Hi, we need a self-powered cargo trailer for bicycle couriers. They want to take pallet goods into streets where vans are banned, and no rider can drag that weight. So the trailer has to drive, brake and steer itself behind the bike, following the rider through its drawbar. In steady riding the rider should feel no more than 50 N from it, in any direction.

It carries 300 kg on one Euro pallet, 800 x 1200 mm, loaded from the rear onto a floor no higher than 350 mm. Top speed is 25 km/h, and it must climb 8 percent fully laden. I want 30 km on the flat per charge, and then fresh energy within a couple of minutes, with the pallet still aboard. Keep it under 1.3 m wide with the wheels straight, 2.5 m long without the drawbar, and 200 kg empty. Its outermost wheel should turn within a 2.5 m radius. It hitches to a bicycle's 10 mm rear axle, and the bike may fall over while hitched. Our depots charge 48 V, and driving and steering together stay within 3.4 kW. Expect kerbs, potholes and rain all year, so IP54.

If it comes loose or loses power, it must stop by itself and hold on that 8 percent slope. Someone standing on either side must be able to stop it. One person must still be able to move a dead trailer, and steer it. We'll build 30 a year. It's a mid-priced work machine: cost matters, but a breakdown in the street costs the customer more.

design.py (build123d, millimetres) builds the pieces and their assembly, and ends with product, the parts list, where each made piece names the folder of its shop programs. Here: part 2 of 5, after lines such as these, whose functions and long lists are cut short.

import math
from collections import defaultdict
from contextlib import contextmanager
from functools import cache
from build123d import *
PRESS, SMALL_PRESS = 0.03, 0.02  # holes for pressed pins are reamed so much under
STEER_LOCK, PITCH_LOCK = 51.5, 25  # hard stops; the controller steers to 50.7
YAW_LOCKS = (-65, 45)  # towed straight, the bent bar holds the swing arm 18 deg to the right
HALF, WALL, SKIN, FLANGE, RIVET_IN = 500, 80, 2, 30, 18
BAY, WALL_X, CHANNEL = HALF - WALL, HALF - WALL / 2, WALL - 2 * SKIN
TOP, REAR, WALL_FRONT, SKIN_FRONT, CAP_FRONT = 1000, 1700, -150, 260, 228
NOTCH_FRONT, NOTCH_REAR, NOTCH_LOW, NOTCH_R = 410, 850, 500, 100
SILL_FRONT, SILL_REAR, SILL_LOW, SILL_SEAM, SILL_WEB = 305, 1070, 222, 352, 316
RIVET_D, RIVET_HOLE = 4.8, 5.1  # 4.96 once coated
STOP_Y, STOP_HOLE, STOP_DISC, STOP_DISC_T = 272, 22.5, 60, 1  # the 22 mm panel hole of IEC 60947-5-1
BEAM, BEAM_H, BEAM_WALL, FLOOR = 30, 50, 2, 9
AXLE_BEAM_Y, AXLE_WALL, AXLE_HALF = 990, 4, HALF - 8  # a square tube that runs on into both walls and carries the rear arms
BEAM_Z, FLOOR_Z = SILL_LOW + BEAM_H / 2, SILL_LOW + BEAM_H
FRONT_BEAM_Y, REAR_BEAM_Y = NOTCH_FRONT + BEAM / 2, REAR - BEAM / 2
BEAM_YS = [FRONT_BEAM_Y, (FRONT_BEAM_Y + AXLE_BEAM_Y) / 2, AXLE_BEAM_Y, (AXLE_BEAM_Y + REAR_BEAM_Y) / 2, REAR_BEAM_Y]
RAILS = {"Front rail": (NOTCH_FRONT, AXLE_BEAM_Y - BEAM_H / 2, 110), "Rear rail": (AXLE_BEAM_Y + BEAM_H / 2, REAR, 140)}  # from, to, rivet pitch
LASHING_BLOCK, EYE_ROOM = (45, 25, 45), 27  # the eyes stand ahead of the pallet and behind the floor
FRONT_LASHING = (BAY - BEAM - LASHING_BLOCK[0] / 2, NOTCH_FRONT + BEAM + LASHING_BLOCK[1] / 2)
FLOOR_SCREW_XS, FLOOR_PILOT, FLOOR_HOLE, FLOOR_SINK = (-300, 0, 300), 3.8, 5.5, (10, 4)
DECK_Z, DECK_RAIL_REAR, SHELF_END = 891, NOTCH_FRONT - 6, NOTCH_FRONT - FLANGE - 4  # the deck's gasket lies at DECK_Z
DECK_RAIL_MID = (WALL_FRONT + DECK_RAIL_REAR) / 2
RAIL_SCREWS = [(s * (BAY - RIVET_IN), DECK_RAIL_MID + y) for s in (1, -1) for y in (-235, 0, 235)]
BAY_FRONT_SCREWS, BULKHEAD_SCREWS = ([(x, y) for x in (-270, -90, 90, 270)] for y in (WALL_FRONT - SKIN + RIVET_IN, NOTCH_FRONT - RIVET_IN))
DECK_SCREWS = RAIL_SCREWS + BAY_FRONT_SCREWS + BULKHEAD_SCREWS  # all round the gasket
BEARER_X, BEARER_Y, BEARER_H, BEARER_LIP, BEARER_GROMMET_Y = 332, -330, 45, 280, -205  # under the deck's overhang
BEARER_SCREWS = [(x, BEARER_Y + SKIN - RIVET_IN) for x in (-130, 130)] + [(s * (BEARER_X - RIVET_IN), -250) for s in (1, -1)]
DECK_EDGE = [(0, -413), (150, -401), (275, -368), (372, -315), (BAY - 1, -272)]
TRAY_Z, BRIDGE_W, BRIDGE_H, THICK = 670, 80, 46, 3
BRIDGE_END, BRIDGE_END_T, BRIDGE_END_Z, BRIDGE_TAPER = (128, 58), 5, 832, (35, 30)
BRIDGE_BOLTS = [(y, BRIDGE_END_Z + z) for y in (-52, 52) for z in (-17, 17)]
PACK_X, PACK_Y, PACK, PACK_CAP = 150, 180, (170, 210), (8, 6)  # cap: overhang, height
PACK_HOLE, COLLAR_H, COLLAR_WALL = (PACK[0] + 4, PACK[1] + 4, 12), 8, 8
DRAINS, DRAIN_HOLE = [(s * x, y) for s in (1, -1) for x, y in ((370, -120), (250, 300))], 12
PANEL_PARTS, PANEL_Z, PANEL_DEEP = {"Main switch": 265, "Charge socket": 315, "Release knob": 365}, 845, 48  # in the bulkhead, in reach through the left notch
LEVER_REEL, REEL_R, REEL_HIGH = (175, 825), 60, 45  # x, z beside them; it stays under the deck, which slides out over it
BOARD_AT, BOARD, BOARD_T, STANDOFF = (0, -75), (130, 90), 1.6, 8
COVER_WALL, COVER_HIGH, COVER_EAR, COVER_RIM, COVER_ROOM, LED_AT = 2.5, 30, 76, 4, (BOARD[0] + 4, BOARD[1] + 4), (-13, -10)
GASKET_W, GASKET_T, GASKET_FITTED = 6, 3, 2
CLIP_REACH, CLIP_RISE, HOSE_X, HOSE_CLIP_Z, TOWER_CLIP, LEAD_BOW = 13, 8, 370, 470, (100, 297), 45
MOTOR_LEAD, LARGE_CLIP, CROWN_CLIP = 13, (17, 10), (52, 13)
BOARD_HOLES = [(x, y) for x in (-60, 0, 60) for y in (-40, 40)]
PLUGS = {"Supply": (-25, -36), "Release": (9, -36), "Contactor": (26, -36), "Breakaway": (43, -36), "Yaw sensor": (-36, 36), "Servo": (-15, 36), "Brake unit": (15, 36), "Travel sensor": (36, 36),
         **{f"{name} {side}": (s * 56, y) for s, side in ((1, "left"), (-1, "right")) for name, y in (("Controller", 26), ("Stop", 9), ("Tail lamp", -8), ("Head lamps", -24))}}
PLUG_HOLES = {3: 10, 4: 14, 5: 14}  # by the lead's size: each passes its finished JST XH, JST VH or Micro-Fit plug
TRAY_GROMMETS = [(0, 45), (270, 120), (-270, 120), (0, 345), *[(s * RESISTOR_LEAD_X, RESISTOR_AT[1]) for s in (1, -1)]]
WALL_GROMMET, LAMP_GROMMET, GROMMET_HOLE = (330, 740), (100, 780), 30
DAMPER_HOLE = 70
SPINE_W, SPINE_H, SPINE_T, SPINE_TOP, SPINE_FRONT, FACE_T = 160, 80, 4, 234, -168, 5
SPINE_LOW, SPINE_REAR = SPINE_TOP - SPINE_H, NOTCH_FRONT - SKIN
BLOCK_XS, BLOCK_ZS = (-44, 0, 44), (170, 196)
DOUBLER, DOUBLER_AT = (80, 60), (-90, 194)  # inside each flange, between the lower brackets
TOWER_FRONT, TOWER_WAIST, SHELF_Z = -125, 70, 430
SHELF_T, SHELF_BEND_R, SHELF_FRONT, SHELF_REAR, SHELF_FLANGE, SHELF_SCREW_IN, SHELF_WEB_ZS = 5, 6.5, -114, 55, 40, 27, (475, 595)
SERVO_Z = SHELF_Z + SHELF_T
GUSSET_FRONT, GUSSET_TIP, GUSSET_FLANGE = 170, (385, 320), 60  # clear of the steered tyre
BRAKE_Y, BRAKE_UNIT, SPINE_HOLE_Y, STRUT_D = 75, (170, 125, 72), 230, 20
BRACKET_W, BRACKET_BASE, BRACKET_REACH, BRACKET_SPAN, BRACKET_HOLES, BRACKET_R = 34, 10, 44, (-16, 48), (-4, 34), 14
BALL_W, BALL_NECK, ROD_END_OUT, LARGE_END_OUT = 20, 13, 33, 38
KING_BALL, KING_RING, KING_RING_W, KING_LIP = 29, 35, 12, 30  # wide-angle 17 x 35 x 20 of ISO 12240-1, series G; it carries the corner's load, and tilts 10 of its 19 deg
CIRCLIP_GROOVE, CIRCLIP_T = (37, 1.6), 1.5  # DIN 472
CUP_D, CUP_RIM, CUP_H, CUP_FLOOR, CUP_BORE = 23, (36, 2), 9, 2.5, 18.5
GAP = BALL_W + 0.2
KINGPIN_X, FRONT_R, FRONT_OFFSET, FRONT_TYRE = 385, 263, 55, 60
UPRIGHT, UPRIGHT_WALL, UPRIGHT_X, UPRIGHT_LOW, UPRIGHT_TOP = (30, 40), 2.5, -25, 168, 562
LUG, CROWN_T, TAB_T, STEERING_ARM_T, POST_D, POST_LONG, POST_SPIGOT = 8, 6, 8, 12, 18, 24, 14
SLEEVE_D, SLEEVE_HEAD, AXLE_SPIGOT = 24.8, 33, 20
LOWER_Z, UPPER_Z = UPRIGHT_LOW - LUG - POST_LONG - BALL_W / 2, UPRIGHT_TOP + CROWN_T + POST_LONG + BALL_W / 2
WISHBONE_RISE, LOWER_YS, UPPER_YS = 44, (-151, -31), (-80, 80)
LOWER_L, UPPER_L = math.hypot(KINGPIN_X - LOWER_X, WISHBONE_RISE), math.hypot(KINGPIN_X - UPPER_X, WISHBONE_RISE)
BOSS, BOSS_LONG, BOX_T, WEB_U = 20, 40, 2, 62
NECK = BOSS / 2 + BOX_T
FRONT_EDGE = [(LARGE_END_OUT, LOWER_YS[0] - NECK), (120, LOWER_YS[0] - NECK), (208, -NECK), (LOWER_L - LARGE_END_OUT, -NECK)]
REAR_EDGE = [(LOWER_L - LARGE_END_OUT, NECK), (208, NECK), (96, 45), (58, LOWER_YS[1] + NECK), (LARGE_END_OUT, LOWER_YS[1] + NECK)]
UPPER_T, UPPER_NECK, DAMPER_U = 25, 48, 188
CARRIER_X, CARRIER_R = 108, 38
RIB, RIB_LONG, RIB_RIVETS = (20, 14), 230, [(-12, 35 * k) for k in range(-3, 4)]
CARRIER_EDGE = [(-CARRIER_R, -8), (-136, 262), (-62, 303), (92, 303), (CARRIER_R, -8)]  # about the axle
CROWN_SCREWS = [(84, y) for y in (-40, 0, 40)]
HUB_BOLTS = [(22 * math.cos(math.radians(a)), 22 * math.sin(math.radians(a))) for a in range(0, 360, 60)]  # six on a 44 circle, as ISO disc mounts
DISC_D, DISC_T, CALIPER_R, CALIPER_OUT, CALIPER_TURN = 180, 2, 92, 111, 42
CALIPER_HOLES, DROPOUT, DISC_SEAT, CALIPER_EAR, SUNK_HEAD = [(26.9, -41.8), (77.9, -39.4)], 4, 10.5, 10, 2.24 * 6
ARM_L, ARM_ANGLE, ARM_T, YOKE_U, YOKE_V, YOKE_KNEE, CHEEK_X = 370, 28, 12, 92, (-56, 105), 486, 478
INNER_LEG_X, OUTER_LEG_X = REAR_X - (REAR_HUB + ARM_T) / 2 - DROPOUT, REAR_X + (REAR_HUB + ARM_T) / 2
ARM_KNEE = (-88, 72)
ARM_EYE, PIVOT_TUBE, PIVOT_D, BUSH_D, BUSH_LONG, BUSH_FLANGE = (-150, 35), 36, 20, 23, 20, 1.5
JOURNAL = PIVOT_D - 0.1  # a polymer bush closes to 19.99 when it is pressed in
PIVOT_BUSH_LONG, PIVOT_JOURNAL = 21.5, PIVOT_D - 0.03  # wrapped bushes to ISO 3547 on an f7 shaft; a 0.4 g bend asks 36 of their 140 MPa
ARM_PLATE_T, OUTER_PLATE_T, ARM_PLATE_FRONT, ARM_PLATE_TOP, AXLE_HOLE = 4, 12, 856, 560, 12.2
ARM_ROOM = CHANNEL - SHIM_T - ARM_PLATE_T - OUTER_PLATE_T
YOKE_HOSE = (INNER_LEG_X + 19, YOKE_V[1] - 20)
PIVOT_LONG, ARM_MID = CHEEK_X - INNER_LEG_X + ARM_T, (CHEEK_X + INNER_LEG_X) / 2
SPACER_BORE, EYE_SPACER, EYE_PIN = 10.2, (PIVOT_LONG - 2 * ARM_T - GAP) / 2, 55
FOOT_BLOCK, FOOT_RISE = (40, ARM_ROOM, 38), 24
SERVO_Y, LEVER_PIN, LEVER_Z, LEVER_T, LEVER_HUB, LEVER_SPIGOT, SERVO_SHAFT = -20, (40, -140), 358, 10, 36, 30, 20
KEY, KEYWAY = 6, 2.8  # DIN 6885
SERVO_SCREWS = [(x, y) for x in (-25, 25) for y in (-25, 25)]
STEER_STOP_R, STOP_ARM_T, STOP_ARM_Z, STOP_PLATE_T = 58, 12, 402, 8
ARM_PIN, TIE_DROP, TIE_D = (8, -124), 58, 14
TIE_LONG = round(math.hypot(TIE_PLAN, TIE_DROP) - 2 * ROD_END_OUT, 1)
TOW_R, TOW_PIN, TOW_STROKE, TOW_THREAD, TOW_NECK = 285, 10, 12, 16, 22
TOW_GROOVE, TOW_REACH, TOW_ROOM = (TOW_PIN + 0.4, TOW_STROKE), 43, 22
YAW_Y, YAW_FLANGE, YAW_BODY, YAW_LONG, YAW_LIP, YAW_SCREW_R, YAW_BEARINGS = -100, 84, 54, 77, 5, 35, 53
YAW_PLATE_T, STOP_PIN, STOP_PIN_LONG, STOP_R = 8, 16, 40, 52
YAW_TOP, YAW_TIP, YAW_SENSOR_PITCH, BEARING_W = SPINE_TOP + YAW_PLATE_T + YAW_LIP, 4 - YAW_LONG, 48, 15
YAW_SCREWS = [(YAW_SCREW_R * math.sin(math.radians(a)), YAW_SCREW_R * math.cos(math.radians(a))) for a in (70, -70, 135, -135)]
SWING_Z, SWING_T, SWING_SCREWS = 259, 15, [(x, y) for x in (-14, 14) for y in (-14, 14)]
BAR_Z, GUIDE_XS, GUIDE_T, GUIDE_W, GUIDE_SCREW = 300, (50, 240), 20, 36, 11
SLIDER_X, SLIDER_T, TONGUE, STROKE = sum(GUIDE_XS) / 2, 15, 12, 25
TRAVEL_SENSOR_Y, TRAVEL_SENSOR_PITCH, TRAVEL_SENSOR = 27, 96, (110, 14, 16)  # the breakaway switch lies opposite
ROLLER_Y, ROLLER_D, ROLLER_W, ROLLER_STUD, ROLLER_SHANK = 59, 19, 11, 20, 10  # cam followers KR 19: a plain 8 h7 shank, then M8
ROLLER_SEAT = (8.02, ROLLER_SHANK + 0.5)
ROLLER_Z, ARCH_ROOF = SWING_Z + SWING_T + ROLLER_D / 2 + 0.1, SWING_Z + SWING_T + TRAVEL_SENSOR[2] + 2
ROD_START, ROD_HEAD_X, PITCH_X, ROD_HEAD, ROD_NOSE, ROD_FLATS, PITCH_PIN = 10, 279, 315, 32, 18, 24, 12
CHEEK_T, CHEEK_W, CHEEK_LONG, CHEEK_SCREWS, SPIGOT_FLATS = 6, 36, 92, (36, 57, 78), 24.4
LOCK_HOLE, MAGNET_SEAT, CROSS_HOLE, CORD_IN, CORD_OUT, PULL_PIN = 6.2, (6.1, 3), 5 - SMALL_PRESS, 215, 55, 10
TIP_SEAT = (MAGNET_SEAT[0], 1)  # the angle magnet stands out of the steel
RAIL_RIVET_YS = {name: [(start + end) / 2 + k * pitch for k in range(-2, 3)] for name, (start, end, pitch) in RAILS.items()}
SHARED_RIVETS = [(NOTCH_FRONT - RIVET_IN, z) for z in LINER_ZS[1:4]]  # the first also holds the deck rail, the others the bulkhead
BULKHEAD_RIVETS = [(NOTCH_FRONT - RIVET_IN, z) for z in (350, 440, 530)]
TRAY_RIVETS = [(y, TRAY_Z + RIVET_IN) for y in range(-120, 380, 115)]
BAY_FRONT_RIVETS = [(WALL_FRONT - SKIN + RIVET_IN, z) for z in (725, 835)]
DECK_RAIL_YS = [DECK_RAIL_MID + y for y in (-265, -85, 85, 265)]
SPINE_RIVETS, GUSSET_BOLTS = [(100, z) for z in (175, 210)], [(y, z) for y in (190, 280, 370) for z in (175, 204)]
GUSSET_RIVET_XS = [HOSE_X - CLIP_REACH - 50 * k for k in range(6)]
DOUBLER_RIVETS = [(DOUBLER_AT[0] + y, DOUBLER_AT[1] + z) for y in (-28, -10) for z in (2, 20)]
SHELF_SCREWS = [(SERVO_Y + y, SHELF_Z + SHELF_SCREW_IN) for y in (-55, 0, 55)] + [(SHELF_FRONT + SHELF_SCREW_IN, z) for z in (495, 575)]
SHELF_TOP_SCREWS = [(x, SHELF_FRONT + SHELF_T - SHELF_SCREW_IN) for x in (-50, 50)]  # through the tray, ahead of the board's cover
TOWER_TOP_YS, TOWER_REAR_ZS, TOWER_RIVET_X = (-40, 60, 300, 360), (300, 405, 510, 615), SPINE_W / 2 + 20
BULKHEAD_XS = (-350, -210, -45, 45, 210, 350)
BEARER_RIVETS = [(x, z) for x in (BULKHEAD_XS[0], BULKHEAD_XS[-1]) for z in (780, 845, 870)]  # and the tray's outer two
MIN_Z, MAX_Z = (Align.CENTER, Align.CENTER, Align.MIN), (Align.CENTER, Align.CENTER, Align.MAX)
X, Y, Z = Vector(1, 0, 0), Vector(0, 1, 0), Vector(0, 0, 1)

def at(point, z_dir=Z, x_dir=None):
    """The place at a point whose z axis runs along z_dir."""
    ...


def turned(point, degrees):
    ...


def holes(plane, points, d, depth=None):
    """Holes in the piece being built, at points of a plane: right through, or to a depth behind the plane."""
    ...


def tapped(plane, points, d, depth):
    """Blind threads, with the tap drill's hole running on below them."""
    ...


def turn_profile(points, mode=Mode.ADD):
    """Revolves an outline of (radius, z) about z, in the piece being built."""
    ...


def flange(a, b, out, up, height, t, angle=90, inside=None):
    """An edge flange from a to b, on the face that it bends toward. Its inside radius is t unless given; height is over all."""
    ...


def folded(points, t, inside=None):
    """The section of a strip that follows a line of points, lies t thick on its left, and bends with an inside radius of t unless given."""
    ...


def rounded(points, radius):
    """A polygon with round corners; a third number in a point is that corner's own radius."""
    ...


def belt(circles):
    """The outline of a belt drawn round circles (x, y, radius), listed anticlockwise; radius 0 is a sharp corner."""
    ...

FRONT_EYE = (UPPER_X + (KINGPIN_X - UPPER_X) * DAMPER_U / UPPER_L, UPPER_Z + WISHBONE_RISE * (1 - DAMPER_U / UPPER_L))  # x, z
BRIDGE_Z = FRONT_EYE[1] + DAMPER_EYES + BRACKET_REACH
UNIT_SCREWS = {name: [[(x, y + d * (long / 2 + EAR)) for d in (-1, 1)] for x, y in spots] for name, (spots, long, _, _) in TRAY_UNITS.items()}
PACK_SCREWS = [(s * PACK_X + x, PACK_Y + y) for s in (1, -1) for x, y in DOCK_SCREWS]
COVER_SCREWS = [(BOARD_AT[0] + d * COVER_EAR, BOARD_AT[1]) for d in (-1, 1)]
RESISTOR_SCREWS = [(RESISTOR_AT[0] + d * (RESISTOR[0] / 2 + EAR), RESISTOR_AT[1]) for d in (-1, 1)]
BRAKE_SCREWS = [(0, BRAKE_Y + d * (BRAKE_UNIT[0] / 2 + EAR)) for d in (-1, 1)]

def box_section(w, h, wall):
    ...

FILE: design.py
def floor_rail(name):
    """About its middle; turned end for end, it serves the other side."""
    start, end, _ = RAILS[name]
    section, ys = Plane.XZ * box_section(BEAM, BEAM_H, BEAM_WALL), [y - (start + end) / 2 for y in RAIL_RIVET_YS[name]]
    with BuildPart() as rail:
        extrude(section, (end - start) / 2, both=True)
        holes(Plane.YZ.offset(BEAM / 2), [(y, RIVET_IN - BEAM_H / 2) for y in ys], RIVET_HOLE, 5)
        holes(Plane.XY.offset(5 - BEAM_H / 2), [(0, y) for y in ys], RIVET_HOLE, 5)  # for the sill, or as drains
    return rail.part


@cache
def make_front_rail():
    return floor_rail("Front rail")


@cache
def make_rear_rail():
    return floor_rail("Rear rail")


def floor_beam(wide, wall, half):
    section = Plane.YZ * box_section(wide, BEAM_H, wall)
    with BuildPart() as beam:
        extrude(section, half, both=True)
        holes(Plane.XY.offset(BEAM_H / 2), [(x, 0) for x in FLOOR_SCREW_XS], FLOOR_PILOT, 5)
        holes(Plane.XY.offset(5 - BEAM_H / 2), [(s * (HOSE_X - CLIP_REACH), 0) for s in (1, -1)], RIVET_HOLE, 5)  # for hose clips, or as drains
    return beam.part


@cache
def make_cross_beam():
    return floor_beam(BEAM, BEAM_WALL, BAY - BEAM)


@cache
def make_axle_beam():
    """Holds both walls upright against the rear wheels' load and side force."""
    return floor_beam(BEAM_H, AXLE_WALL, AXLE_HALF)


@cache
def make_lashing_block():
    """Flat bar; the eye bolt bears on z = 0."""
    with BuildPart() as block:
        Box(*LASHING_BLOCK, align=MAX_Z)
        tapped(Plane.XY, [(0, 0)], 10, 20)
    return block.part


@cache
def make_front_beam():
    with BuildPart() as beam:
        add(make_cross_beam())
        holes(Plane.XZ.offset(BEAM / 2), [(x, 0) for x in BULKHEAD_XS], RIVET_HOLE, 5)
        holes(Plane.XY.offset(5 - BEAM_H / 2), [(s * x, 0) for s in (1, -1) for x in (*GUSSET_RIVET_XS[1:], 60)], RIVET_HOLE, 5)  # for the gussets, and two drains
    return beam.part


@cache
def make_floor():
    """It butts against the bulkhead, and takes the front wheels' braking force from it. Its front corners are cut back round the lashing eyes."""
    screws, x, y = [(x, y) for x in FLOOR_SCREW_XS for y in BEAM_YS], FRONT_LASHING[0] - EYE_ROOM, FRONT_LASHING[1] + EYE_ROOM
    half = [(x, NOTCH_FRONT), (x, y), (BAY - 3, y), (BAY - 3, REAR)]
    outline = rounded(half + [(-u, v) for u, v in half[::-1]], 6)
    with BuildPart() as floor:
        extrude(outline, FLOOR)
        holes(Plane.XY, screws, FLOOR_HOLE)
        holes(Plane.XY.offset(FLOOR), screws, *FLOOR_SINK)
    return floor.part


# ================================================================ Front compartment
@cache
def make_bulkhead():
    # Parts the load bay from the electrics
    web, face, top = BAY - 2 * SKIN, NOTCH_FRONT - SKIN, DECK_Z - 2 * SKIN
    with BuildPart() as bulkhead:
        with BuildSketch(Plane.XZ.offset(-NOTCH_FRONT)):
            with Locations((0, SILL_LOW)):
                Rectangle(2 * web, top - SILL_LOW, align=(Align.CENTER, Align.MIN))
        extrude(amount=SKIN)
        add([flange((s * web, face, SILL_WEB), (s * web, face, DECK_Z - FLANGE - 2), X * s, -Y, FLANGE, SKIN) for s in (1, -1)])
        add(flange((FLANGE - web, face, top), (web - FLANGE, face, top), Z, -Y, FLANGE, SKIN))
        holes(Plane.YZ, BULKHEAD_RIVETS + SHARED_RIVETS[1:], RIVET_HOLE)
        holes(Plane.XY, BULKHEAD_SCREWS, 6.4)
        holes(Plane.XZ, [(x, PANEL_Z) for x in PANEL_PARTS.values()] + [LEVER_REEL], STOP_HOLE)
        holes(Plane.XZ, [(x, z) for x in BULKHEAD_XS for z in (BEAM_Z, TRAY_Z + SKIN - RIVET_IN)] + [(s * TOWER_RIVET_X, z) for s in (1, -1) for z in TOWER_REAR_ZS], RIVET_HOLE)
    return bulkhead.part


@cache
def make_tray():
    # Carries packs and electrics
    web, front, rear = BAY - 2 * SKIN, WALL_FRONT + 2 * SKIN, NOTCH_FRONT - 3 * SKIN
    with BuildPart() as tray:
        with BuildSketch(Plane.XY.offset(TRAY_Z)):
            with Locations((0, front)):
                Rectangle(2 * web, rear - front, align=(Align.CENTER, Align.MIN))
        extrude(amount=SKIN)
        add([flange((s * web, front + 4, TRAY_Z + SKIN), (s * web, SHELF_END, TRAY_Z + SKIN), X * s, Z, FLANGE, SKIN) for s in (1, -1)])
        add(flange((4 - web, front, TRAY_Z + SKIN), (web - 4, front, TRAY_Z + SKIN), -Y, Z, FLANGE, SKIN))
        add(flange((FLANGE - web, rear, TRAY_Z), (web - FLANGE, rear, TRAY_Z), Y, -Z, FLANGE, SKIN))
        holes(Plane.YZ, TRAY_RIVETS, RIVET_HOLE)
        holes(Plane.XZ, [(x, z) for x in BULKHEAD_XS for z in (TRAY_Z + SKIN - RIVET_IN, TRAY_Z + RIVET_IN)], RIVET_HOLE)
        holes(Plane.XY, [(s * TOWER_RIVET_X, y) for s in (1, -1) for y in TOWER_TOP_YS], RIVET_HOLE)
        holes(Plane.XY, [(s * FRONT_EYE[0], 0) for s in (1, -1)], DAMPER_HOLE)
        holes(Plane.XY, TRAY_GROMMETS, GROMMET_HOLE)
        holes(Plane.XY, DRAINS, DRAIN_HOLE)
        holes(Plane.XY, [p for pairs in UNIT_SCREWS.values() for pair in pairs for p in pair] + COVER_SCREWS, 6.4)
        holes(Plane.XY, PACK_SCREWS, 5.5)
        holes(Plane.XY, SHELF_TOP_SCREWS, 7)
        holes(Plane.XY, [(BOARD_AT[0] + x, BOARD_AT[1] + y) for x, y in BOARD_HOLES], 4.2)
    return tray.part


@cache
def make_bay_front():
    # Shuts the electrics off from the wheel wells; the bay's corners and seams take seam sealer
    web, low, top = BAY - 2 * SKIN, TRAY_Z + 2 * SKIN, DECK_Z - 2 * SKIN
    with BuildPart() as front:
        with BuildSketch(Plane.XZ.offset(-WALL_FRONT)):
            with Locations((0, low)):
                Rectangle(2 * web, top - low, align=(Align.CENTER, Align.MIN))
        extrude(amount=SKIN)
        add([flange((s * web, WALL_FRONT, TRAY_Z + FLANGE + 2), (s * web, WALL_FRONT, DECK_Z - FLANGE - 2), X * s, Y, FLANGE, SKIN) for s in (1, -1)])
        add(flange((FLANGE - web, WALL_FRONT, top), (web - FLANGE, WALL_FRONT, top), Z, Y, FLANGE, SKIN))
        holes(Plane.YZ, BAY_FRONT_RIVETS, RIVET_HOLE)
        holes(Plane.XZ, [(x, TRAY_Z + RIVET_IN) for x in BULKHEAD_XS] + BEARER_RIVETS, RIVET_HOLE)
        holes(Plane.XY, BAY_FRONT_SCREWS, 6.4)
        holes(Plane.XZ, [(s * LAMP_GROMMET[0], LAMP_GROMMET[1]) for s in (1, -1)], GROMMET_HOLE)
    return front.part


@cache
def make_deck_bearer():
    # Carries the deck's overhang; the foot of each cheek leans on the tray's edge
    web, inside, top, back = BEARER_X - 2 * SKIN, BEARER_X - SKIN, DECK_Z + GASKET_FITTED - 2 * SKIN, BEARER_Y + SKIN
    low, foot, front, rear = top + 2 * SKIN - BEARER_H, TRAY_Z + 6, BEARER_Y + 6 * SKIN, WALL_FRONT - 3 * SKIN
    cheek = rounded([(front, top), (front, low), (rear - 6, foot), (rear, foot), (rear, top)], 0)
    with BuildPart() as bearer:
        with BuildSketch(Plane.XZ.offset(-back)):
            with Locations((0, low)):
                Rectangle(2 * web, top - low, align=(Align.CENTER, Align.MIN))
        extrude(amount=SKIN)
        add(flange((-BEARER_LIP, BEARER_Y, top), (BEARER_LIP, BEARER_Y, top), Z, -Y, FLANGE, SKIN))
        for s in (1, -1):
            add(flange((s * web, back, low), (s * web, back, top), X * s, Y, front - BEARER_Y, SKIN))
            extrude(Plane.YZ.offset(s * inside) * cheek, SKIN, dir=X * s)
            add(flange((s * inside, front + 4, top), (s * inside, rear - 4, top), Z, -X * s, FLANGE, SKIN))
            add(flange((s * BEARER_X, rear, foot), (s * BEARER_X, rear, top - 6), Y, X * s, FLANGE + 2, SKIN))
        holes(Plane.XY, BEARER_SCREWS, 6.4)
        holes(Plane.XZ, BEARER_RIVETS + [(x, TRAY_Z + RIVET_IN) for x in (BULKHEAD_XS[0], BULKHEAD_XS[-1])], RIVET_HOLE)
        holes(Plane.YZ, [(BEARER_GROMMET_Y, LAMP_GROMMET[1])], GROMMET_HOLE)
    return bearer.part


@cache
def make_damper_bridge():
    # Leads the front dampers' load into the walls: its flanges run on to the end plates, and slope to pass under the deck rails
    long, wide, face, top = BAY - BRIDGE_END_T, BRIDGE_W / 2 - 2 * THICK, BRIDGE_Z + THICK, BRIDGE_Z + BRIDGE_H
    slopes = [Plane.XZ * rounded([(s * (long - BRIDGE_TAPER[0]), top), (s * long, top - BRIDGE_TAPER[1]), (s * long, top)], 0) for s in (1, -1)]
    with BuildPart() as bridge:
        with BuildSketch(Plane.XY.offset(BRIDGE_Z)):
            Rectangle(2 * long, 2 * wide)
        extrude(amount=THICK)
        add([flange((-long, s * wide, face), (long, s * wide, face), Y * s, Z, BRIDGE_H, THICK) for s in (1, -1)])
        extrude(slopes, BRIDGE_W, both=True, mode=Mode.SUBTRACT)
        holes(Plane.XY, [(s * (FRONT_EYE[0] - x), 0) for s in (1, -1) for x in BRACKET_HOLES], 9)
    return bridge.part


@cache
def make_bridge_end():
    # Welded across the bridge's end, and bolted through the inner skin
    with BuildPart() as end:
        with BuildSketch(Plane.YZ):
            with Locations((0, BRIDGE_END_Z)):
                RectangleRounded(*BRIDGE_END, 6)
        extrude(amount=BRIDGE_END_T / 2, both=True)
        holes(Plane.YZ, BRIDGE_BOLTS, 6.6)
    return end.part


@cache
def make_deck_rail():
    # Its outer corner lies on the y axis
    section = folded([(0, -FLANGE + 2), (0, 0), (-FLANGE, 0)], SKIN)
    with BuildPart() as rail:
        extrude(Plane.XZ * section, (DECK_RAIL_REAR - WALL_FRONT) / 2, both=True)
        holes(Plane.YZ, [(y - DECK_RAIL_MID, -RIVET_IN) for y in DECK_RAIL_YS], RIVET_HOLE)
        holes(Plane.XY, [(-RIVET_IN, y - DECK_RAIL_MID) for _, y in RAIL_SCREWS[:3]], 6.4)
    return rail.part


@cache
def make_deck():
    with BuildPart() as deck:
        with BuildSketch():
            with BuildLine():
                ThreePointArc((-DECK_EDGE[2][0], DECK_EDGE[2][1]), DECK_EDGE[0], DECK_EDGE[2])
                for s in (1, -1):
                    ThreePointArc(*[(s * x, y) for x, y in DECK_EDGE[2:]])
                Polyline(DECK_EDGE[-1], (BAY - 1, NOTCH_FRONT), (1 - BAY, NOTCH_FRONT), (1 - BAY, DECK_EDGE[-1][1]))
            make_face()
            with Locations(*[(s * PACK_X, PACK_Y) for s in (1, -1)]):  # the packs drop in from above
                RectangleRounded(*PACK_HOLE, mode=Mode.SUBTRACT)
        extrude(amount=SKIN, dir=Z)
        holes(Plane.XY, DECK_SCREWS + BEARER_SCREWS, 5.5)
    return deck.part


@cache
def make_pack_collar():
    # Bonded on the deck, it keeps the deck's water out of a pack's opening; the pack's cap seals on it
    wide, long, corner = PACK_HOLE
    with BuildPart() as collar:
        with BuildSketch():
            RectangleRounded(wide + 2 * COLLAR_WALL, long + 2 * COLLAR_WALL, corner + COLLAR_WALL)
            RectangleRounded(*PACK_HOLE, mode=Mode.SUBTRACT)
        extrude(amount=COLLAR_H)
    return collar.part


@cache
def make_board():
    # The vehicle controller
    with BuildPart() as board:
        with BuildSketch():
            RectangleRounded(*BOARD, 3)
        extrude(amount=BOARD_T)
        holes(Plane.XY, BOARD_HOLES, 3.2)
    return board.part


def round_board(margin):
    x, y = (size / 2 + margin for size in COVER_ROOM)
    return rounded([(-x, -y), (x, -y), (x, y), (-x, y)], 3 + margin)


@cache
def make_board_cover():
    # Keeps spray off the board; its two feet limit the gasket's squeeze. Without its slit seals it slides up the leads and frees the sockets
    ears = [(d * COVER_EAR, 0) for d in (-1, 1)]
    with BuildPart() as cover:
        with BuildSketch(Plane.XY.offset(GASKET_FITTED)):
            add(round_board(COVER_WALL))
        extrude(amount=COVER_HIGH + COVER_WALL - GASKET_FITTED)
        fillet(cover.edges().group_by(Axis.Z)[-1], COVER_WALL)
        with BuildSketch(Plane.XY.offset(GASKET_FITTED)):
            add(round_board(COVER_RIM))
            SlotCenterToCenter(2 * COVER_EAR, 18)
        extrude(amount=THICK)
        with Locations(*ears):
            Cylinder(4.5, GASKET_FITTED, align=MIN_Z)
        with BuildSketch():
            add(round_board(0))
        extrude(amount=COVER_HIGH, mode=Mode.SUBTRACT)
        holes(Plane.XY, ears, 5.5)
        holes(Plane.XY, [LED_AT], 3.1)
        for name, spot in PLUGS.items():
            holes(Plane.XY, [spot], PLUG_HOLES[lead_size(name)])
    return cover.part


@cache
def make_board_gasket():
    # Closed-cell EPDM, self-adhesive, squeezed by a third
    with BuildPart() as gasket:
        with BuildSketch():
            add(round_board(COVER_RIM))
            add(round_board(0), mode=Mode.SUBTRACT)
        extrude(amount=GASKET_T)
    return gasket.part


def lead_size(socket):
    return 5 if socket == "Supply" else 3 if socket.startswith("Head lamps") else 4


# ================================================================ Spine and tower
BLOCK_Y = SPINE_FRONT + BRACKET_W / 2
LOWER_BRACKET_ZS = [LOWER_Z + WISHBONE_RISE + x for x in BRACKET_HOLES]
UPPER_BRACKET_ZS = [UPPER_Z + WISHBONE_RISE - x for x in BRACKET_HOLES]

@cache
def make_spine():
    half = SPINE_W / 2
    section = folded([(half, SPINE_LOW), (half, SPINE_TOP), (-half, SPINE_TOP), (-half, SPINE_LOW)], SPINE_T)
    with BuildPart() as spine:
        extrude(Plane.XZ.offset(-SPINE_FRONT) * section, SPINE_REAR - SPINE_FRONT - 8, dir=Y)
        holes(Plane.YZ, [(y, z) for y in LOWER_YS for z in LOWER_BRACKET_ZS], 9)
        holes(Plane.YZ, SPINE_RIVETS + DOUBLER_RIVETS, RIVET_HOLE)
        holes(Plane.YZ, GUSSET_BOLTS, 6.6)
        holes(Plane.XY, [(x, BLOCK_Y) for x in BLOCK_XS], 9)
        holes(Plane.XY, [(0, YAW_Y)], YAW_BODY + 0.4)
        holes(Plane.XY, [(x, YAW_Y + y) for x, y in YAW_SCREWS], 8.7)
        holes(Plane.XY, BRAKE_SCREWS, 6.4)
        holes(Plane.XY, [(0, SPINE_HOLE_Y)], GROMMET_HOLE)
    return spine.part


@cache
def make_spine_doubler():
    with BuildPart() as doubler:
        with BuildSketch(Plane.YZ):
            with Locations(DOUBLER_AT):
                RectangleRounded(*DOUBLER, 4)
        extrude(amount=THICK / 2, both=True)
        holes(Plane.YZ, DOUBLER_RIVETS, RIVET_HOLE)
    return doubler.part


@cache
def make_spine_block():
    """Closes the spine's mouth and takes the screws of face plate and front brackets; y = 0 is its middle."""
    half, top = SPINE_W / 2 - SPINE_T - 0.05, SPINE_TOP - SPINE_T
    outline = rounded([(-half, SPINE_LOW, 2), (half, SPINE_LOW, 2), (half, top), (-half, top)], SPINE_T + 1)
    with BuildPart() as block:
        with BuildSketch(Plane.XZ):
            add(outline)
        extrude(amount=BRACKET_W / 2, both=True)
        tapped(Plane.XZ.offset(BRACKET_W / 2), [(x, z) for x in BLOCK_XS for z in BLOCK_ZS], 8, 18)
        tapped(Plane.XY.offset(top), [(x, 0) for x in BLOCK_XS], 8, 18)
        for s in (1, -1):
            tapped(Plane((s * half, 0, 0), x_dir=Z, z_dir=X * s), [(z, 0) for z in LOWER_BRACKET_ZS], 8, 14)
    return block.part


@cache
def make_spine_strut():
    # Ties the spine's flanges between the rear brackets
    return tapped_bar(STRUT_D, SPINE_W - 2 * SPINE_T - 0.1, 8, 16)


def stop_slot(radius, locks, play=0.5):
    """The slot for a stop pin that stands on +y at 0 deg; its ends meet the pin at the locks."""
    start, end = (90 + lock + way * math.degrees(play / radius) for lock, way in zip(locks, (1, -1)))
    with BuildSketch() as slot:
        SlotArc(Edge.make_circle(radius, start_angle=start, end_angle=end), STOP_PIN + 2 * play)
    return slot.sketch


@cache
def make_yaw_plate():
    # About the yaw axis. It stiffens the spine's top, and the ends of its slot stop the drawbar
    front = SPINE_FRONT + 6 - YAW_Y
    with BuildPart() as plate:
        with BuildSketch():
            with Locations((0, front)):
                RectangleRounded(SPINE_W - 4 * SPINE_T, STOP_R + STOP_PIN + 2 - front, 6, align=(Align.CENTER, Align.MIN))
            add(stop_slot(STOP_R, YAW_LOCKS), mode=Mode.SUBTRACT)
        extrude(amount=YAW_PLATE_T)
        holes(Plane.XY, [(0, 0)], YAW_BODY + 0.4)
        holes(Plane.XY, YAW_SCREWS, 6.6)
        holes(Plane.XY, [(x, BLOCK_Y - YAW_Y) for x in BLOCK_XS], 9)
    return plate.part


@cache
def make_face_plate():
    with BuildPart() as plate:
        with BuildSketch(Plane.XZ):
            with Locations((0, SPINE_LOW)):
                RectangleRounded(SPINE_W, SPINE_H, 3, align=(Align.CENTER, Align.MIN))
        extrude(amount=FACE_T)
        holes(Plane.XZ, [(x, z) for x in BLOCK_XS for z in BLOCK_ZS], 9)
    return plate.part


@cache
def make_tower_left():
    top, rear = TRAY_Z - 2 * THICK, SPINE_REAR - 2 * THICK
    outline = rounded([(TOWER_WAIST, SPINE_LOW + 4), (rear, SPINE_LOW + 4), (rear, top, 0), (TOWER_FRONT, top, 0), (TOWER_FRONT, SHELF_Z), (TOWER_WAIST, SHELF_Z, 25)], 4)
    with BuildPart() as tower:
        with BuildSketch(Plane.YZ):
            add(outline)
            with Locations((235, 510)):
                SlotOverall(190, 120, rotation=90, mode=Mode.SUBTRACT)
        extrude(amount=THICK)
        add(flange((THICK, TOWER_FRONT, top), (THICK, rear - FLANGE, top), Z, X, FLANGE + 2, THICK))
        add(flange((THICK, rear, FLOOR_Z), (THICK, rear, top - FLANGE), Y, X, FLANGE + 2, THICK))
        holes(Plane.YZ, [*SPINE_RIVETS, TOWER_CLIP], RIVET_HOLE)
        holes(Plane.YZ, SHELF_SCREWS + GUSSET_BOLTS, 6.6)
        holes(Plane.YZ, [(y, z) for y in UPPER_YS for z in UPPER_BRACKET_ZS], 9)
        holes(Plane.XY.offset(TRAY_Z), [(TOWER_RIVET_X - SPINE_W / 2, y) for y in TOWER_TOP_YS], RIVET_HOLE, THICK)
        holes(Plane.XZ, [(TOWER_RIVET_X - SPINE_W / 2, z) for z in TOWER_REAR_ZS], RIVET_HOLE)
    return tower.part


@cache
def make_tower_right():
    return mirror(make_tower_left(), Plane.YZ)


@cache
def make_spine_gusset_left():
    # Ties the spine to the underside of the floor's front beam, against side force and the drawbar's yaw stop; it also carries a brake resistor
    root, rear, low = SPINE_W / 2 + 3 * THICK, NOTCH_FRONT + BEAM, SILL_LOW - THICK
    outline = rounded([(root, GUSSET_FRONT, 0), (root + 16, GUSSET_FRONT), GUSSET_TIP, (GUSSET_TIP[0], rear), (root, rear)], 6)
    with BuildPart() as gusset:
        extrude(Plane.XY.offset(low) * outline, THICK)
        add(flange((root, GUSSET_FRONT, low), (root, SPINE_REAR - 8, low), -X, -Z, GUSSET_FLANGE, THICK))
        holes(Plane.YZ, GUSSET_BOLTS, 6.6)
        holes(Plane.XY, [(x, FRONT_BEAM_Y) for x in GUSSET_RIVET_XS], RIVET_HOLE)
        holes(Plane.XY, RESISTOR_SCREWS, 6.4)
    return gusset.part


@cache
def make_spine_gusset_right():
    return mirror(make_spine_gusset_left(), Plane.YZ)


@cache
def make_servo_shelf():
    # The servo's axis is z, the underside z = 0. The front is folded up into a web that closes the tower's mouth and takes the tie rods' side force to the tray
    bend, front, rear, top = SHELF_BEND_R + SHELF_T, SHELF_FRONT - SERVO_Y, SHELF_REAR - SERVO_Y, TRAY_Z - SHELF_Z - SHELF_T
    half = SPINE_W / 2 - bend
    section = folded([(front + SHELF_T - SHELF_FLANGE, top), (front, top), (front, 0), (rear, 0)], SHELF_T, SHELF_BEND_R)
    with BuildPart() as shelf:
        extrude(Plane.YZ * section, half, both=True)
        for s in (1, -1):
            add(flange((s * half, front + bend + SHELF_T, SHELF_T), (s * half, rear, SHELF_T), X * s, Z, SHELF_FLANGE, SHELF_T, inside=SHELF_BEND_R))
            add(flange(*[(s * half, front + SHELF_T, z - SHELF_Z) for z in SHELF_WEB_ZS], X * s, Y, SHELF_FLANGE, SHELF_T, inside=SHELF_BEND_R))
        holes(Plane.XY, [(0, 0)], 50.3)
        holes(Plane.XY, SERVO_SCREWS, 6.6)
        holes(Plane.XY, [(x, y - SERVO_Y) for x, y in SHELF_TOP_SCREWS], 8.7)
        holes(Plane.YZ, [(y - SERVO_Y, z - SHELF_Z) for y, z in SHELF_SCREWS], 8.7)
    return shelf.part


@cache
def make_pivot_bracket():
    """A clevis for a rod end or a damper's eye. It stands on z = 0; the bolt runs along y."""
    near, far = BRACKET_SPAN
    with BuildPart() as bracket:
        with BuildSketch(Plane.XZ):
            add(belt([(near, 0, 0), (far, 0, 0), (far, BRACKET_BASE + 2, 0), (0, BRACKET_REACH, BRACKET_R)]))
        extrude(amount=BRACKET_W / 2, both=True)
        with Locations((0, 0, BRACKET_BASE)):
            Box(200, GAP, 100, align=MIN_Z, mode=Mode.SUBTRACT)
        holes(Plane.XY, [(x, 0) for x in BRACKET_HOLES], 9)
        holes(Plane.XZ, [(0, BRACKET_REACH)], 10.1)
    return bracket.part


# ================================================================ Wishbones; x runs outward from the pivot
@cache
def make_wishbone_skin():
    inner = [(LARGE_END_OUT, LOWER_YS[1] - NECK), (WEB_U - 3, LOWER_YS[1] - NECK - 6, 8), (WEB_U - 3, LOWER_YS[0] + NECK + 6, 8), (LARGE_END_OUT, LOWER_YS[0] + NECK)]
    outline = rounded(FRONT_EDGE + REAR_EDGE + inner, 2)
    with BuildPart() as skin:
        extrude(outline, BOX_T / 2, both=True)
        holes(Plane.XY, [(110, -60)], 6)  # vent and drain
    return skin.part


@cache
def make_wishbone_front():
    section = folded(FRONT_EDGE, BOX_T)
    with BuildPart() as strip:
        extrude(section, BOSS / 2, both=True)
    return strip.part


@cache
def make_wishbone_rear():
    section = folded(REAR_EDGE, BOX_T)
    with BuildPart() as strip:
        extrude(section, BOSS / 2, both=True)
    return strip.part


@cache
def make_wishbone_web():
    with BuildPart() as web:
        Box(BOX_T, LOWER_YS[1] - LOWER_YS[0] - BOSS, BOSS)
    return web.part


@cache
def make_wishbone_boss():
    """Square bar; its mouth lies at z = 0."""
    with BuildPart() as boss:
        Box(BOSS, BOSS, BOSS_LONG, align=MAX_Z)
        tapped(Plane.XY, [(0, 0)], 14, 26)
    return boss.part


@cache
def make_upper_wishbone():
    # Above the tyre. The wheel's load presses the spherical bearing in its tip up against a shoulder, and a circlip holds it against the hanging wheel
    y, leg = UPPER_YS[1], 13
    half = [(LARGE_END_OUT, y - leg, 2), (LARGE_END_OUT, y + leg, 2), (78, y + leg, 20), (DAMPER_U - 18, UPPER_NECK / 2, 20), (UPPER_L + UPPER_NECK / 2, UPPER_NECK / 2, 20)]
    outline = rounded([(x, -v, r) for x, v, r in half] + half[::-1] + [(70, y - leg, 12), (166, 0, 14), (70, leg - y, 12)], 0)
    with BuildPart() as wishbone:
        with BuildSketch():
            add(outline)
            with Locations((DAMPER_U, 0)):
                RectangleRounded(34, GAP, 4, mode=Mode.SUBTRACT)
        extrude(amount=UPPER_T / 2, both=True)
        tapped(Plane((LARGE_END_OUT, 0, 0), x_dir=Y, z_dir=-X), [(v, 0) for v in UPPER_YS], 14, 26)
        holes(Plane.XY, [(UPPER_L, 0)], KING_LIP)
        holes(Plane.XY.offset(KING_RING_W / 2), [(UPPER_L, 0)], KING_RING - PRESS, UPPER_T)
        holes(Plane.XY.offset(-KING_RING_W / 2), [(UPPER_L, 0)], *CIRCLIP_GROOVE)
        holes(Plane.XZ, [(DAMPER_U, 0)], 10.1)
    return wishbone.part


@cache
def make_safety_washer():
    # It stands on the upper ball, with the screw's head sunk in it. Its rim can't pass the wishbone, should the bearing come apart
    r, (rim, rim_t), bore = CUP_D / 2, CUP_RIM, CUP_BORE / 2
    with BuildPart() as washer:
        turn_profile([(5.25, 0), (r - 0.5, 0), (r, 0.5), (r, CUP_H - rim_t), (rim / 2, CUP_H - rim_t), (rim / 2, CUP_H), (bore + 0.3, CUP_H), (bore, CUP_H - 0.3), (bore, CUP_FLOOR), (5.25, CUP_FLOOR)])
    return washer.part


# ================================================================ Upright; z is the king pin, +x outboard
UPRIGHT_IN, UPRIGHT_OUT = UPRIGHT_X - UPRIGHT[0] / 2, UPRIGHT_X + UPRIGHT[0] / 2
TAB_HOLES = [turned(p, CALIPER_TURN) for p in CALIPER_HOLES]


@cache
def make_upright():
    section = Plane.XY.offset(UPRIGHT_LOW) * box_section(*UPRIGHT, UPRIGHT_WALL)
    with BuildPart() as upright:
        extrude(section, UPRIGHT_TOP - UPRIGHT_LOW)
        holes(Plane.YZ, [(0, FRONT_R)], SLEEVE_D + 0.2)
        holes(Plane.XZ.offset(5 - UPRIGHT[1] / 2), [(0, HOSE_CLIP_Z)], RIVET_HOLE, 5)
    return upright.part


@cache
def make_axle_sleeve():
    """Welded through the upright; its head, above z = 0, takes the motor's spigot."""
    r, head, back = SLEEVE_D / 2, SLEEVE_HEAD / 2, -UPRIGHT[0] - 4
    with BuildPart() as sleeve:
        turn_profile([(6.5, back), (r - 1, back), (r, back + 1), (r, 0), (head, 0), (head, 5), (AXLE_SPIGOT / 2 + 0.5, 5), (AXLE_SPIGOT / 2, 4.5), (AXLE_SPIGOT / 2, -3), (6.5, -3)])
    return sleeve.part


@cache
def make_ball_post():
    """Carries a rod end clear of its plate; its shoulder lies at z = 0."""
    r, spigot = POST_D / 2, POST_SPIGOT / 2 - 0.1
    with BuildPart() as post:
        turn_profile([(5, -CROWN_T), (spigot - 0.4, -CROWN_T), (spigot, 0.4 - CROWN_T), (spigot, 0), (r, 0), (r, POST_LONG - 8), (7, POST_LONG), (5, POST_LONG)])
    return post.part


@cache
def make_upright_foot():
    outline = belt([(UPRIGHT_IN + 2, -18, 6), (0, -10, 14), (0, 10, 14), (UPRIGHT_IN + 2, 18, 6)])
    with BuildPart() as foot:
        extrude(outline, LUG / 2, both=True)
        holes(Plane.XY, [(0, 0)], POST_SPIGOT)
        holes(Plane.XY, [(UPRIGHT_X, 0)], 8)  # vent and drain
    return foot.part


@cache
def make_upright_crown():
    """Bridges the tyre to the carrier plate."""
    outline = rounded([(UPRIGHT_IN - 5, -26), (CROWN_SCREWS[0][0] - 24, -54), (CARRIER_X - 6, -54), (CARRIER_X - 6, 54), (CROWN_SCREWS[0][0] - 24, 54), (UPRIGHT_IN - 5, 26)], 5)
    with BuildPart() as crown:
        extrude(outline, CROWN_T / 2, both=True)
        holes(Plane.XY, [(0, 0)], POST_SPIGOT)
        holes(Plane.XY, [*CROWN_SCREWS, CROWN_CLIP], 6)
    return crown.part


@cache
def make_steering_arm():
    """It is welded round two faces of the upright, and keeps inboard of the brake disc until it has passed its rim."""
    (x, y), root, back, near = ARM_PIN, -UPRIGHT[1] / 2, UPRIGHT_IN - 12, -4
    outline = rounded([(UPRIGHT_IN, root, 0), (UPRIGHT_IN, -root - 4, 1), (back, -root - 4, 8), (back, root, 40), (x - 36, y - 14, 14), (x + 14, y - 14, 13), (x + 14, y + 14, 13),
                       (near, y + 14, 6), (near, root, 4)], 0)
    with BuildPart() as arm:
        extrude(outline, STEERING_ARM_T / 2, both=True)
        holes(Plane.XY, [ARM_PIN], POST_SPIGOT)
    return arm.part


@cache
def make_caliper_tab():
    # About the axle
    root, (near, far) = UPRIGHT[1] / 2, TAB_HOLES
    outline = belt([(root, -30, 0), (*near, 12), (*far, 12), (root, 40, 0)])
    with BuildPart() as tab:
        with BuildSketch(Plane.YZ):
            add(outline)
        extrude(amount=TAB_T / 2, both=True)
        holes(Plane.YZ, TAB_HOLES, 6.6)
    return tab.part


def rib_places(s=1):
    """Where the two ribs lie on the carrier of side s, along its front and rear edges."""
    corners = [Vector(0, y, z) for y, z in CARRIER_EDGE]
    return [at((a + b) / 2, -X * s, X.cross(b - a)) for a, b in (corners[:2], corners[3:])]


@cache
def make_carrier_left():
    """The black outer leg, which takes the motor's torque. Its inner face lies on x = 0, the axle on x."""
    top = UPRIGHT_TOP + CROWN_T - SKIN - FRONT_R
    with BuildPart() as carrier:
        with BuildSketch(Plane.YZ):
            with BuildLine():
                Polyline(*CARRIER_EDGE)
                ThreePointArc(CARRIER_EDGE[-1], (0, -CARRIER_R - 4), CARRIER_EDGE[0])
            make_face()
        extrude(amount=SKIN, dir=X)
        add(flange((0, CARRIER_EDGE[2][0] + 6, top), (0, CARRIER_EDGE[3][0] - 6, top), Z, -X, 40, SKIN))
        for place in rib_places():
            holes(Plane(place), RIB_RIVETS, RIVET_HOLE)
        holes(Plane.YZ, HUB_BOLTS, 6.6)
        holes(Plane.YZ, [(0, 0)], 11)
        holes(Plane.XY.offset(top + 10), [(x - CARRIER_X, y) for x, y in CROWN_SCREWS], 7, 10)
    return carrier.part


@cache
def make_carrier_right():
    return mirror(make_carrier_left(), Plane.YZ)


@cache
def make_carrier_rib():
    """An angle whose outer corner lies on the y axis."""
    section = folded([(-RIB[0], 0), (0, 0), (0, RIB[1])], SKIN)
    with BuildPart() as rib:
        extrude(Plane.XZ * section, RIB_LONG / 2, both=True)
        holes(Plane.XY, RIB_RIVETS, RIVET_HOLE)
    return rib.part


# ================================================================ Steering
@cache
def make_steering_lever():
    """Cranked, so that the upper tie rod passes it at full lock. Its tongue carries the tow plunger."""
    x, y = LEVER_PIN
    with BuildPart() as lever:
        with BuildSketch() as outline:
            add(belt([(x, y, 17), (0, 0, 26)]))
            add(belt([(-x, y, 13), (x - 1, y, 16)]))
            fillet(outline.vertices().sort_by_distance((x - 24, y + 16))[0], 15)
            add(belt([(-TOW_THREAD, y, 0), (0, -TOW_R, TOW_THREAD), (TOW_THREAD, y, 0)]))
            fillet([outline.vertices().sort_by_distance((s * TOW_THREAD, y - 15))[0] for s in (1, -1)], 12)
        extrude(amount=LEVER_T)
        holes(Plane.XY, [(0, -TOW_R)], TOW_THREAD)
        holes(Plane.XY, [(0, 0)], LEVER_SPIGOT + 0.2)
        holes(Plane.XY, [(-x, y)], 10)
        holes(Plane.XY, [(x, y)], POST_SPIGOT)
    return lever.part


HUB_LONG = SERVO_Z - THICK - 2 - LEVER_Z


@cache
def make_lever_hub():
    r, spigot, bore = LEVER_HUB / 2, LEVER_SPIGOT / 2, SERVO_SHAFT / 2
    with BuildPart() as hub:
        turn_profile([(bore, 0), (spigot - 0.5, 0), (spigot, 0.5), (spigot, LEVER_T), (r, LEVER_T), (r, HUB_LONG - 1), (r - 1, HUB_LONG), (bore + 0.5, HUB_LONG), (bore, HUB_LONG - 0.5)])
        Box(bore + KEYWAY, KEY, HUB_LONG, align=(Align.MIN, Align.CENTER, Align.MIN), mode=Mode.SUBTRACT)
    return hub.part


@cache
def make_stop_arm():
    """Welded on the lever's hub; it carries the pin that ends the steering's travel."""
    outline = belt([(0, 0, 27), (0, STEER_STOP_R, 18)])
    with BuildPart() as arm:
        extrude(outline, STOP_ARM_T)
        holes(Plane.XY, [(0, 0)], LEVER_HUB + 0.2)
        holes(Plane.XY, [(0, STEER_STOP_R)], STOP_PIN - PRESS)
    return arm.part


@cache
def make_stop_plate():
    """Under the servo's shelf. It stops the lever 4 deg before a tie rod meets a brake disc, and 8 before the linkage's dead point."""
    reach, slot = STEER_STOP_R + STOP_PIN + 2, stop_slot(STEER_STOP_R, (-STEER_LOCK, STEER_LOCK))
    outline = rounded([(-38, -38), (38, -38), (reach - 6, 20), (reach - 6, reach, 40), (6 - reach, reach, 40), (6 - reach, 20)], 10)
    with BuildPart() as plate:
        with BuildSketch():
            add(outline)
            add(slot, mode=Mode.SUBTRACT)
        extrude(amount=STOP_PLATE_T)
        holes(Plane.XY, [(0, 0)], LEVER_HUB + 2)
        holes(Plane.XY, SERVO_SCREWS, 6.6)
    return plate.part


def tapped_bar(outside, long, d, deep):
    with BuildPart() as bar:
        Cylinder(outside / 2, long, align=MIN_Z)
        tapped(Plane.XY.offset(long), [(0, 0)], d, deep)
        tapped(Plane((0, 0, 0), z_dir=-Z), [(0, 0)], d, deep)
    return bar.part


@cache
def make_tie_rod():
    return tapped_bar(TIE_D, TIE_LONG, 10, 22)


# ================================================================ Rear arm; plates lie in (u, v) about the pivot
def arm_lever(u):
    """The part of the arm inside the wall: pivot boss and damper lever, up to u."""
    with BuildSketch() as lever:
        add(belt([(*ARM_EYE, 15), (*ARM_KNEE, 22)]))
        add(belt([(*ARM_KNEE, 22), (0, 0, 30), (u, -36, 0), (u, 60, 0)]))
        fillet(lever.vertices().sort_by_distance(Vector(ARM_KNEE) + Vector(-8, -26))[0], 20)
    return lever.sketch


LEG_HOLES = [(ARM_L - u, -v) for u, v in CALIPER_HOLES]


@cache
def make_arm_inner_leg_left():
    """The brake's screws are sunk in its inboard face; the caliper and its shims stand on the plain one."""
    lever, face = arm_lever(YOKE_U), ARM_T / 2
    with BuildPart() as leg:
        with BuildSketch():
            add(lever)
            add(belt([(YOKE_U, -36, 0), (ARM_L, 0, 22), (*LEG_HOLES[0], 13), (YOKE_U, 60, 0)]))
            with Locations((200, 12)):
                SlotOverall(120, 40, mode=Mode.SUBTRACT)
        extrude(amount=face, both=True)
        holes(Plane.XY, [(0, 0)], PIVOT_TUBE + 0.2)
        holes(Plane.XY, [ARM_EYE], 10 - PRESS)
        holes(Plane.XY, [(ARM_L, 0)], 12)
        with Locations(*[at((*p, -face), -Z) for p in LEG_HOLES]):
            CounterSinkHole(3.3, SUNK_HEAD / 2, ARM_T, 90)
    return leg.part


@cache
def make_arm_inner_leg_right():
    return mirror(make_arm_inner_leg_left(), Plane.XY)


@cache
def make_dropout_boss():
    # Sets the hub's end off the face that the brake stands on
    return sleeve(30, AXLE_HOLE, DROPOUT, 0)


@cache
def make_arm_cheek():
    lever = arm_lever(YOKE_U)
    with BuildPart() as cheek:
        extrude(lever, ARM_T / 2, both=True)
        holes(Plane.XY, [(0, 0)], PIVOT_TUBE + 0.2)
        holes(Plane.XY, [ARM_EYE], 10 - PRESS)
    return cheek.part


@cache
def make_arm_outer_leg():
    root, (low, high) = YOKE_U + ARM_T, YOKE_V
    with BuildPart() as leg:
        with BuildSketch():
            add(belt([(root, low, 0), (ARM_L, 0, 24), (root, high, 0)]))
            add(rounded([(root + 16, low + 62), (ARM_L - 35, 6), (root + 16, high - 46)], 6), mode=Mode.SUBTRACT)
        extrude(amount=ARM_T / 2, both=True)
        holes(Plane.XY, [(ARM_L, 0)], AXLE_HOLE)
    return leg.part


@cache
def make_arm_yoke():
    """The broad plate that steps out of the arch; it lies in (x, v), with x as on the vehicle."""
    inner, outer = INNER_LEG_X + ARM_T / 2, OUTER_LEG_X + ARM_T / 2
    outline = rounded([(inner, YOKE_V[0] + 14), (YOKE_KNEE, YOKE_V[0], 30), (outer, YOKE_V[0]), (outer, YOKE_V[1]), (inner, YOKE_V[1])], 2)
    with BuildPart() as yoke:
        extrude(outline, ARM_T / 2, both=True)
        holes(Plane.XY, [YOKE_HOSE], 10)  # for the brake hose
    return yoke.part


def sleeve(outside, bore, long, lead):
    with BuildPart() as tube:
        Cylinder(outside / 2, long)
        if bore:
            Hole(bore / 2)
        if lead:
            chamfer(tube.edges().filter_by(GeomType.CIRCLE).group_by(SortBy.RADIUS)[-1], lead)
    return tube.part


@cache
def make_pivot_tube():
    return sleeve(PIVOT_TUBE, BUSH_D, PIVOT_LONG, 0.5)


@cache
def make_pivot_shaft():
    # A sleeve that its through bolt clamps between the arm plates; the bushes turn on it
    return sleeve(PIVOT_JOURNAL, AXLE_HOLE, ARM_ROOM - 0.1, 0.4)


@cache
def make_foot_block():
    # Welded between the arm plates, it takes the rear damper's eye. It stands on z = 0, and the bolt screws into the cheek at +y
    long, wide, high = FOOT_BLOCK
    with BuildPart() as block:
        with BuildSketch(Plane.XZ):
            RectangleRounded(long, high, 2, align=(Align.CENTER, Align.MIN))
        extrude(amount=wide / 2, both=True)
        with Locations((0, 0, FOOT_RISE - 13)):
            Box(2 * long, GAP, high, align=MIN_Z, mode=Mode.SUBTRACT)
        holes(Plane.XZ, [(0, FOOT_RISE)], 10)
        holes(Plane.XZ.offset(wide / 2), [(0, FOOT_RISE)], 10.1, wide / 2)
    return block.part


@cache
def make_eye_spacer():
    return sleeve(16, SPACER_BORE, EYE_SPACER, 0)


# ================================================================ Drawbar
@cache
def make_yaw_housing():
    # For two tapered roller bearings 32004 X, back to back; its top face is z = 0
    seat, lip, r = (42 - 0.02) / 2, 18.5, YAW_BODY / 2
    with BuildPart() as housing:
        turn_profile([(seat + 0.5, 0), (YAW_FLANGE / 2, 0), (YAW_FLANGE / 2, -YAW_LIP), (r, -YAW_LIP), (r, 0.5 - YAW_LONG), (r - 0.5, -YAW_LONG), (seat + 0.3, -YAW_LONG), (seat, 0.3 - YAW_LONG),
                      (seat, BEARING_W - YAW_BEARINGS), (lip, BEARING_W - YAW_BEARINGS), (lip, -BEARING_W), (seat, -BEARING_W), (seat, -0.5)])
        holes(Plane.XY, YAW_SCREWS, 6.6)
        tapped(Plane((0, 0, -YAW_LONG), x_dir=X, z_dir=-Z), [(d * YAW_SENSOR_PITCH / 2, 0) for d in (-1, 1)], 3, 8)
    return housing.part


@cache
def make_bearing_spacer():
    # Between the cones, where it sets their preload
    return sleeve(25, 20.5, YAW_BEARINGS - 2 * BEARING_W, 0)


@cache
def make_yaw_shaft():
    # Its shoulder lies at z = 0, and its tip holds the angle sensor's magnet
    top, end, tip = SWING_Z - YAW_TOP, 0.3 - YAW_BEARINGS, YAW_TIP
    with BuildPart() as shaft:
        turn_profile([(0, top), (28, top), (28, top - 9), (13, top - 9), (13, 0), (10, 0), (10, end + 0.5), (9.5, end), (6, end), (6, tip + 1), (5, tip), (0, tip)])
        holes(Plane((0, 0, tip), z_dir=-Z), [(0, 0)], *TIP_SEAT)
        holes(Plane.XY.offset(top), SWING_SCREWS, 6, 9)
    return shaft.part


@cache
def make_swing_arm():
    """Its broad middle is the track of the slider's rollers."""
    end, track, flank, long, wide = GUIDE_XS[1] + GUIDE_T / 2, ROLLER_Y + ROLLER_W + 3, TRAVEL_SENSOR_Y + 9, SLIDER_T + 2 * STROKE, TONGUE + 2
    half = [(-STOP_R - 20, 22, 18), (0, 29, 40), (SLIDER_X - 62, flank, 15), (SLIDER_X - 38, track, 8), (SLIDER_X + 38, track, 8), (SLIDER_X + 62, flank, 15), (end, GUIDE_W / 2 + 2, 3)]
    outline = rounded(half + [(x, -y, r) for x, y, r in half[::-1]], 0)
    with BuildPart() as arm:
        with BuildSketch():
            add(outline)
            with Locations((SLIDER_X, 0)):
                Rectangle(long, wide, mode=Mode.SUBTRACT)  # its ends stop the slider
                with GridLocations(long - 4, wide - 4, 2, 2):
                    Circle(3.2, mode=Mode.SUBTRACT)
        extrude(amount=SWING_T)
        holes(Plane.XY, SWING_SCREWS + [(x, d * GUIDE_SCREW) for x in GUIDE_XS for d in (-1, 1)], 6.6)
        holes(Plane.XY, [(-STOP_R, 0)], STOP_PIN - PRESS)
        holes(Plane.XY, [(SLIDER_X + d * TRAVEL_SENSOR_PITCH / 2, s * TRAVEL_SENSOR_Y) for d in (-1, 1) for s in (1, -1)], 4)
    return arm.part


GUIDE_H = BAR_Z - SWING_Z - SWING_T


@cache
def make_guide_block():
    """Its bore is z, and -y points down."""
    outline = belt([(-GUIDE_W / 2, -GUIDE_H, 0), (GUIDE_W / 2, -GUIDE_H, 0), (0, 0, GUIDE_W / 2)])
    with BuildPart() as block:
        extrude(outline, GUIDE_T / 2, both=True)
        holes(Plane.XY, [(0, 0)], BUSH_D)
        tapped(Plane.XZ.offset(GUIDE_H), [(d * GUIDE_SCREW, 0) for d in (-1, 1)], 6, 12)
    return block.part


TOW_TOP = LEVER_Z + LEVER_T - TOW_NECK - 2 - BAR_Z


@cache
def make_tow_guide():
    # The rod's front guide, along x. It reaches back over the spring with the groove for the tow plunger
    half, (wide, deep) = GUIDE_T / 2, TOW_GROOVE
    outline = rounded([(-half, -GUIDE_H), (half, -GUIDE_H), (half, TOW_TOP), (-TOW_REACH, TOW_TOP), (-TOW_REACH, TOW_ROOM), (-half, TOW_ROOM, 7.5)], 0)
    with BuildPart() as guide:
        extrude(Plane.XZ * outline, GUIDE_W / 2, both=True)
        with Locations((0, 0, TOW_TOP)):
            Box(3 * TOW_REACH, wide, deep, align=MAX_Z, mode=Mode.SUBTRACT)
        holes(Plane.YZ, [(0, 0)], BUSH_D)
        tapped(Plane((0, 0, -GUIDE_H), x_dir=X, z_dir=-Z), [(0, d * GUIDE_SCREW) for d in (-1, 1)], 6, 12)
    return guide.part


@cache
def make_slider():
    # Pinned on the rod between the springs. Its wings arch over sensor and switch to two rollers, which take the bent bar's torque; its tongue is only the end stop
    r, foot, tongue, roof, low = GUIDE_W / 2 - 1, 7 - GUIDE_H, TONGUE / 2, ARCH_ROOF - BAR_Z, 1.5 - GUIDE_H
    inner, outer = TRAVEL_SENSOR_Y - 11, TRAVEL_SENSOR_Y + 11
    half = [(tongue, foot - 15, 1), (tongue, foot, 3.5), (inner, foot, 1), (inner, roof, 4), (outer, roof, 4), (outer, low, 1), (ROLLER_Y, low, 1), (ROLLER_Y, roof, 2), (r, r, 10)]
    outline = rounded(half + [(-x, y, corner) for x, y, corner in half[::-1]], 0)
    with BuildPart() as slider:
        extrude(outline, SLIDER_T / 2, both=True)
        holes(Plane.XY, [(0, 0)], PIVOT_D)
        holes(Plane.XZ, [(0, 0)], CROSS_HOLE)
        holes(Plane.XZ.offset(-roof), [(TRAVEL_SENSOR_Y, 0)], *MAGNET_SEAT)
        for s in (1, -1):
            wing = Plane((s * ROLLER_Y, ROLLER_Z - BAR_Z, 0), z_dir=X * s)
            holes(wing, [(0, 0)], 8, ROLLER_Y - TRAVEL_SENSOR_Y)
            holes(wing, [(0, 0)], *ROLLER_SEAT)
    return slider.part

@cache
def make_sensing_rod():
    """Along x, from the yaw axis."""
    r, head, end = JOURNAL / 2, ROD_HEAD / 2, PITCH_X + ROD_NOSE
    with BuildPart() as rod:
        with BuildSketch():
            Polygon((ROD_START, 0), (end, 0), (end, head), (ROD_HEAD_X + 1, head), (ROD_HEAD_X, head - 1), (ROD_HEAD_X, r), (ROD_START + 1, r), (ROD_START, r - 1), align=None)
        revolve(axis=Axis.X)
        with Locations(*[(end, d * (ROD_FLATS / 2 + 5), 0) for d in (-1, 1)]):
            Box(ROD_NOSE + CHEEK_W / 2 + 4, 10, 2 * ROD_HEAD, align=(Align.MAX, Align.CENTER, Align.CENTER), mode=Mode.SUBTRACT)
        holes(Plane.XZ, [(PITCH_X, 0)], PITCH_PIN)
        holes(Plane.XY, [(SLIDER_X, 0)], CROSS_HOLE)
    return rod.part
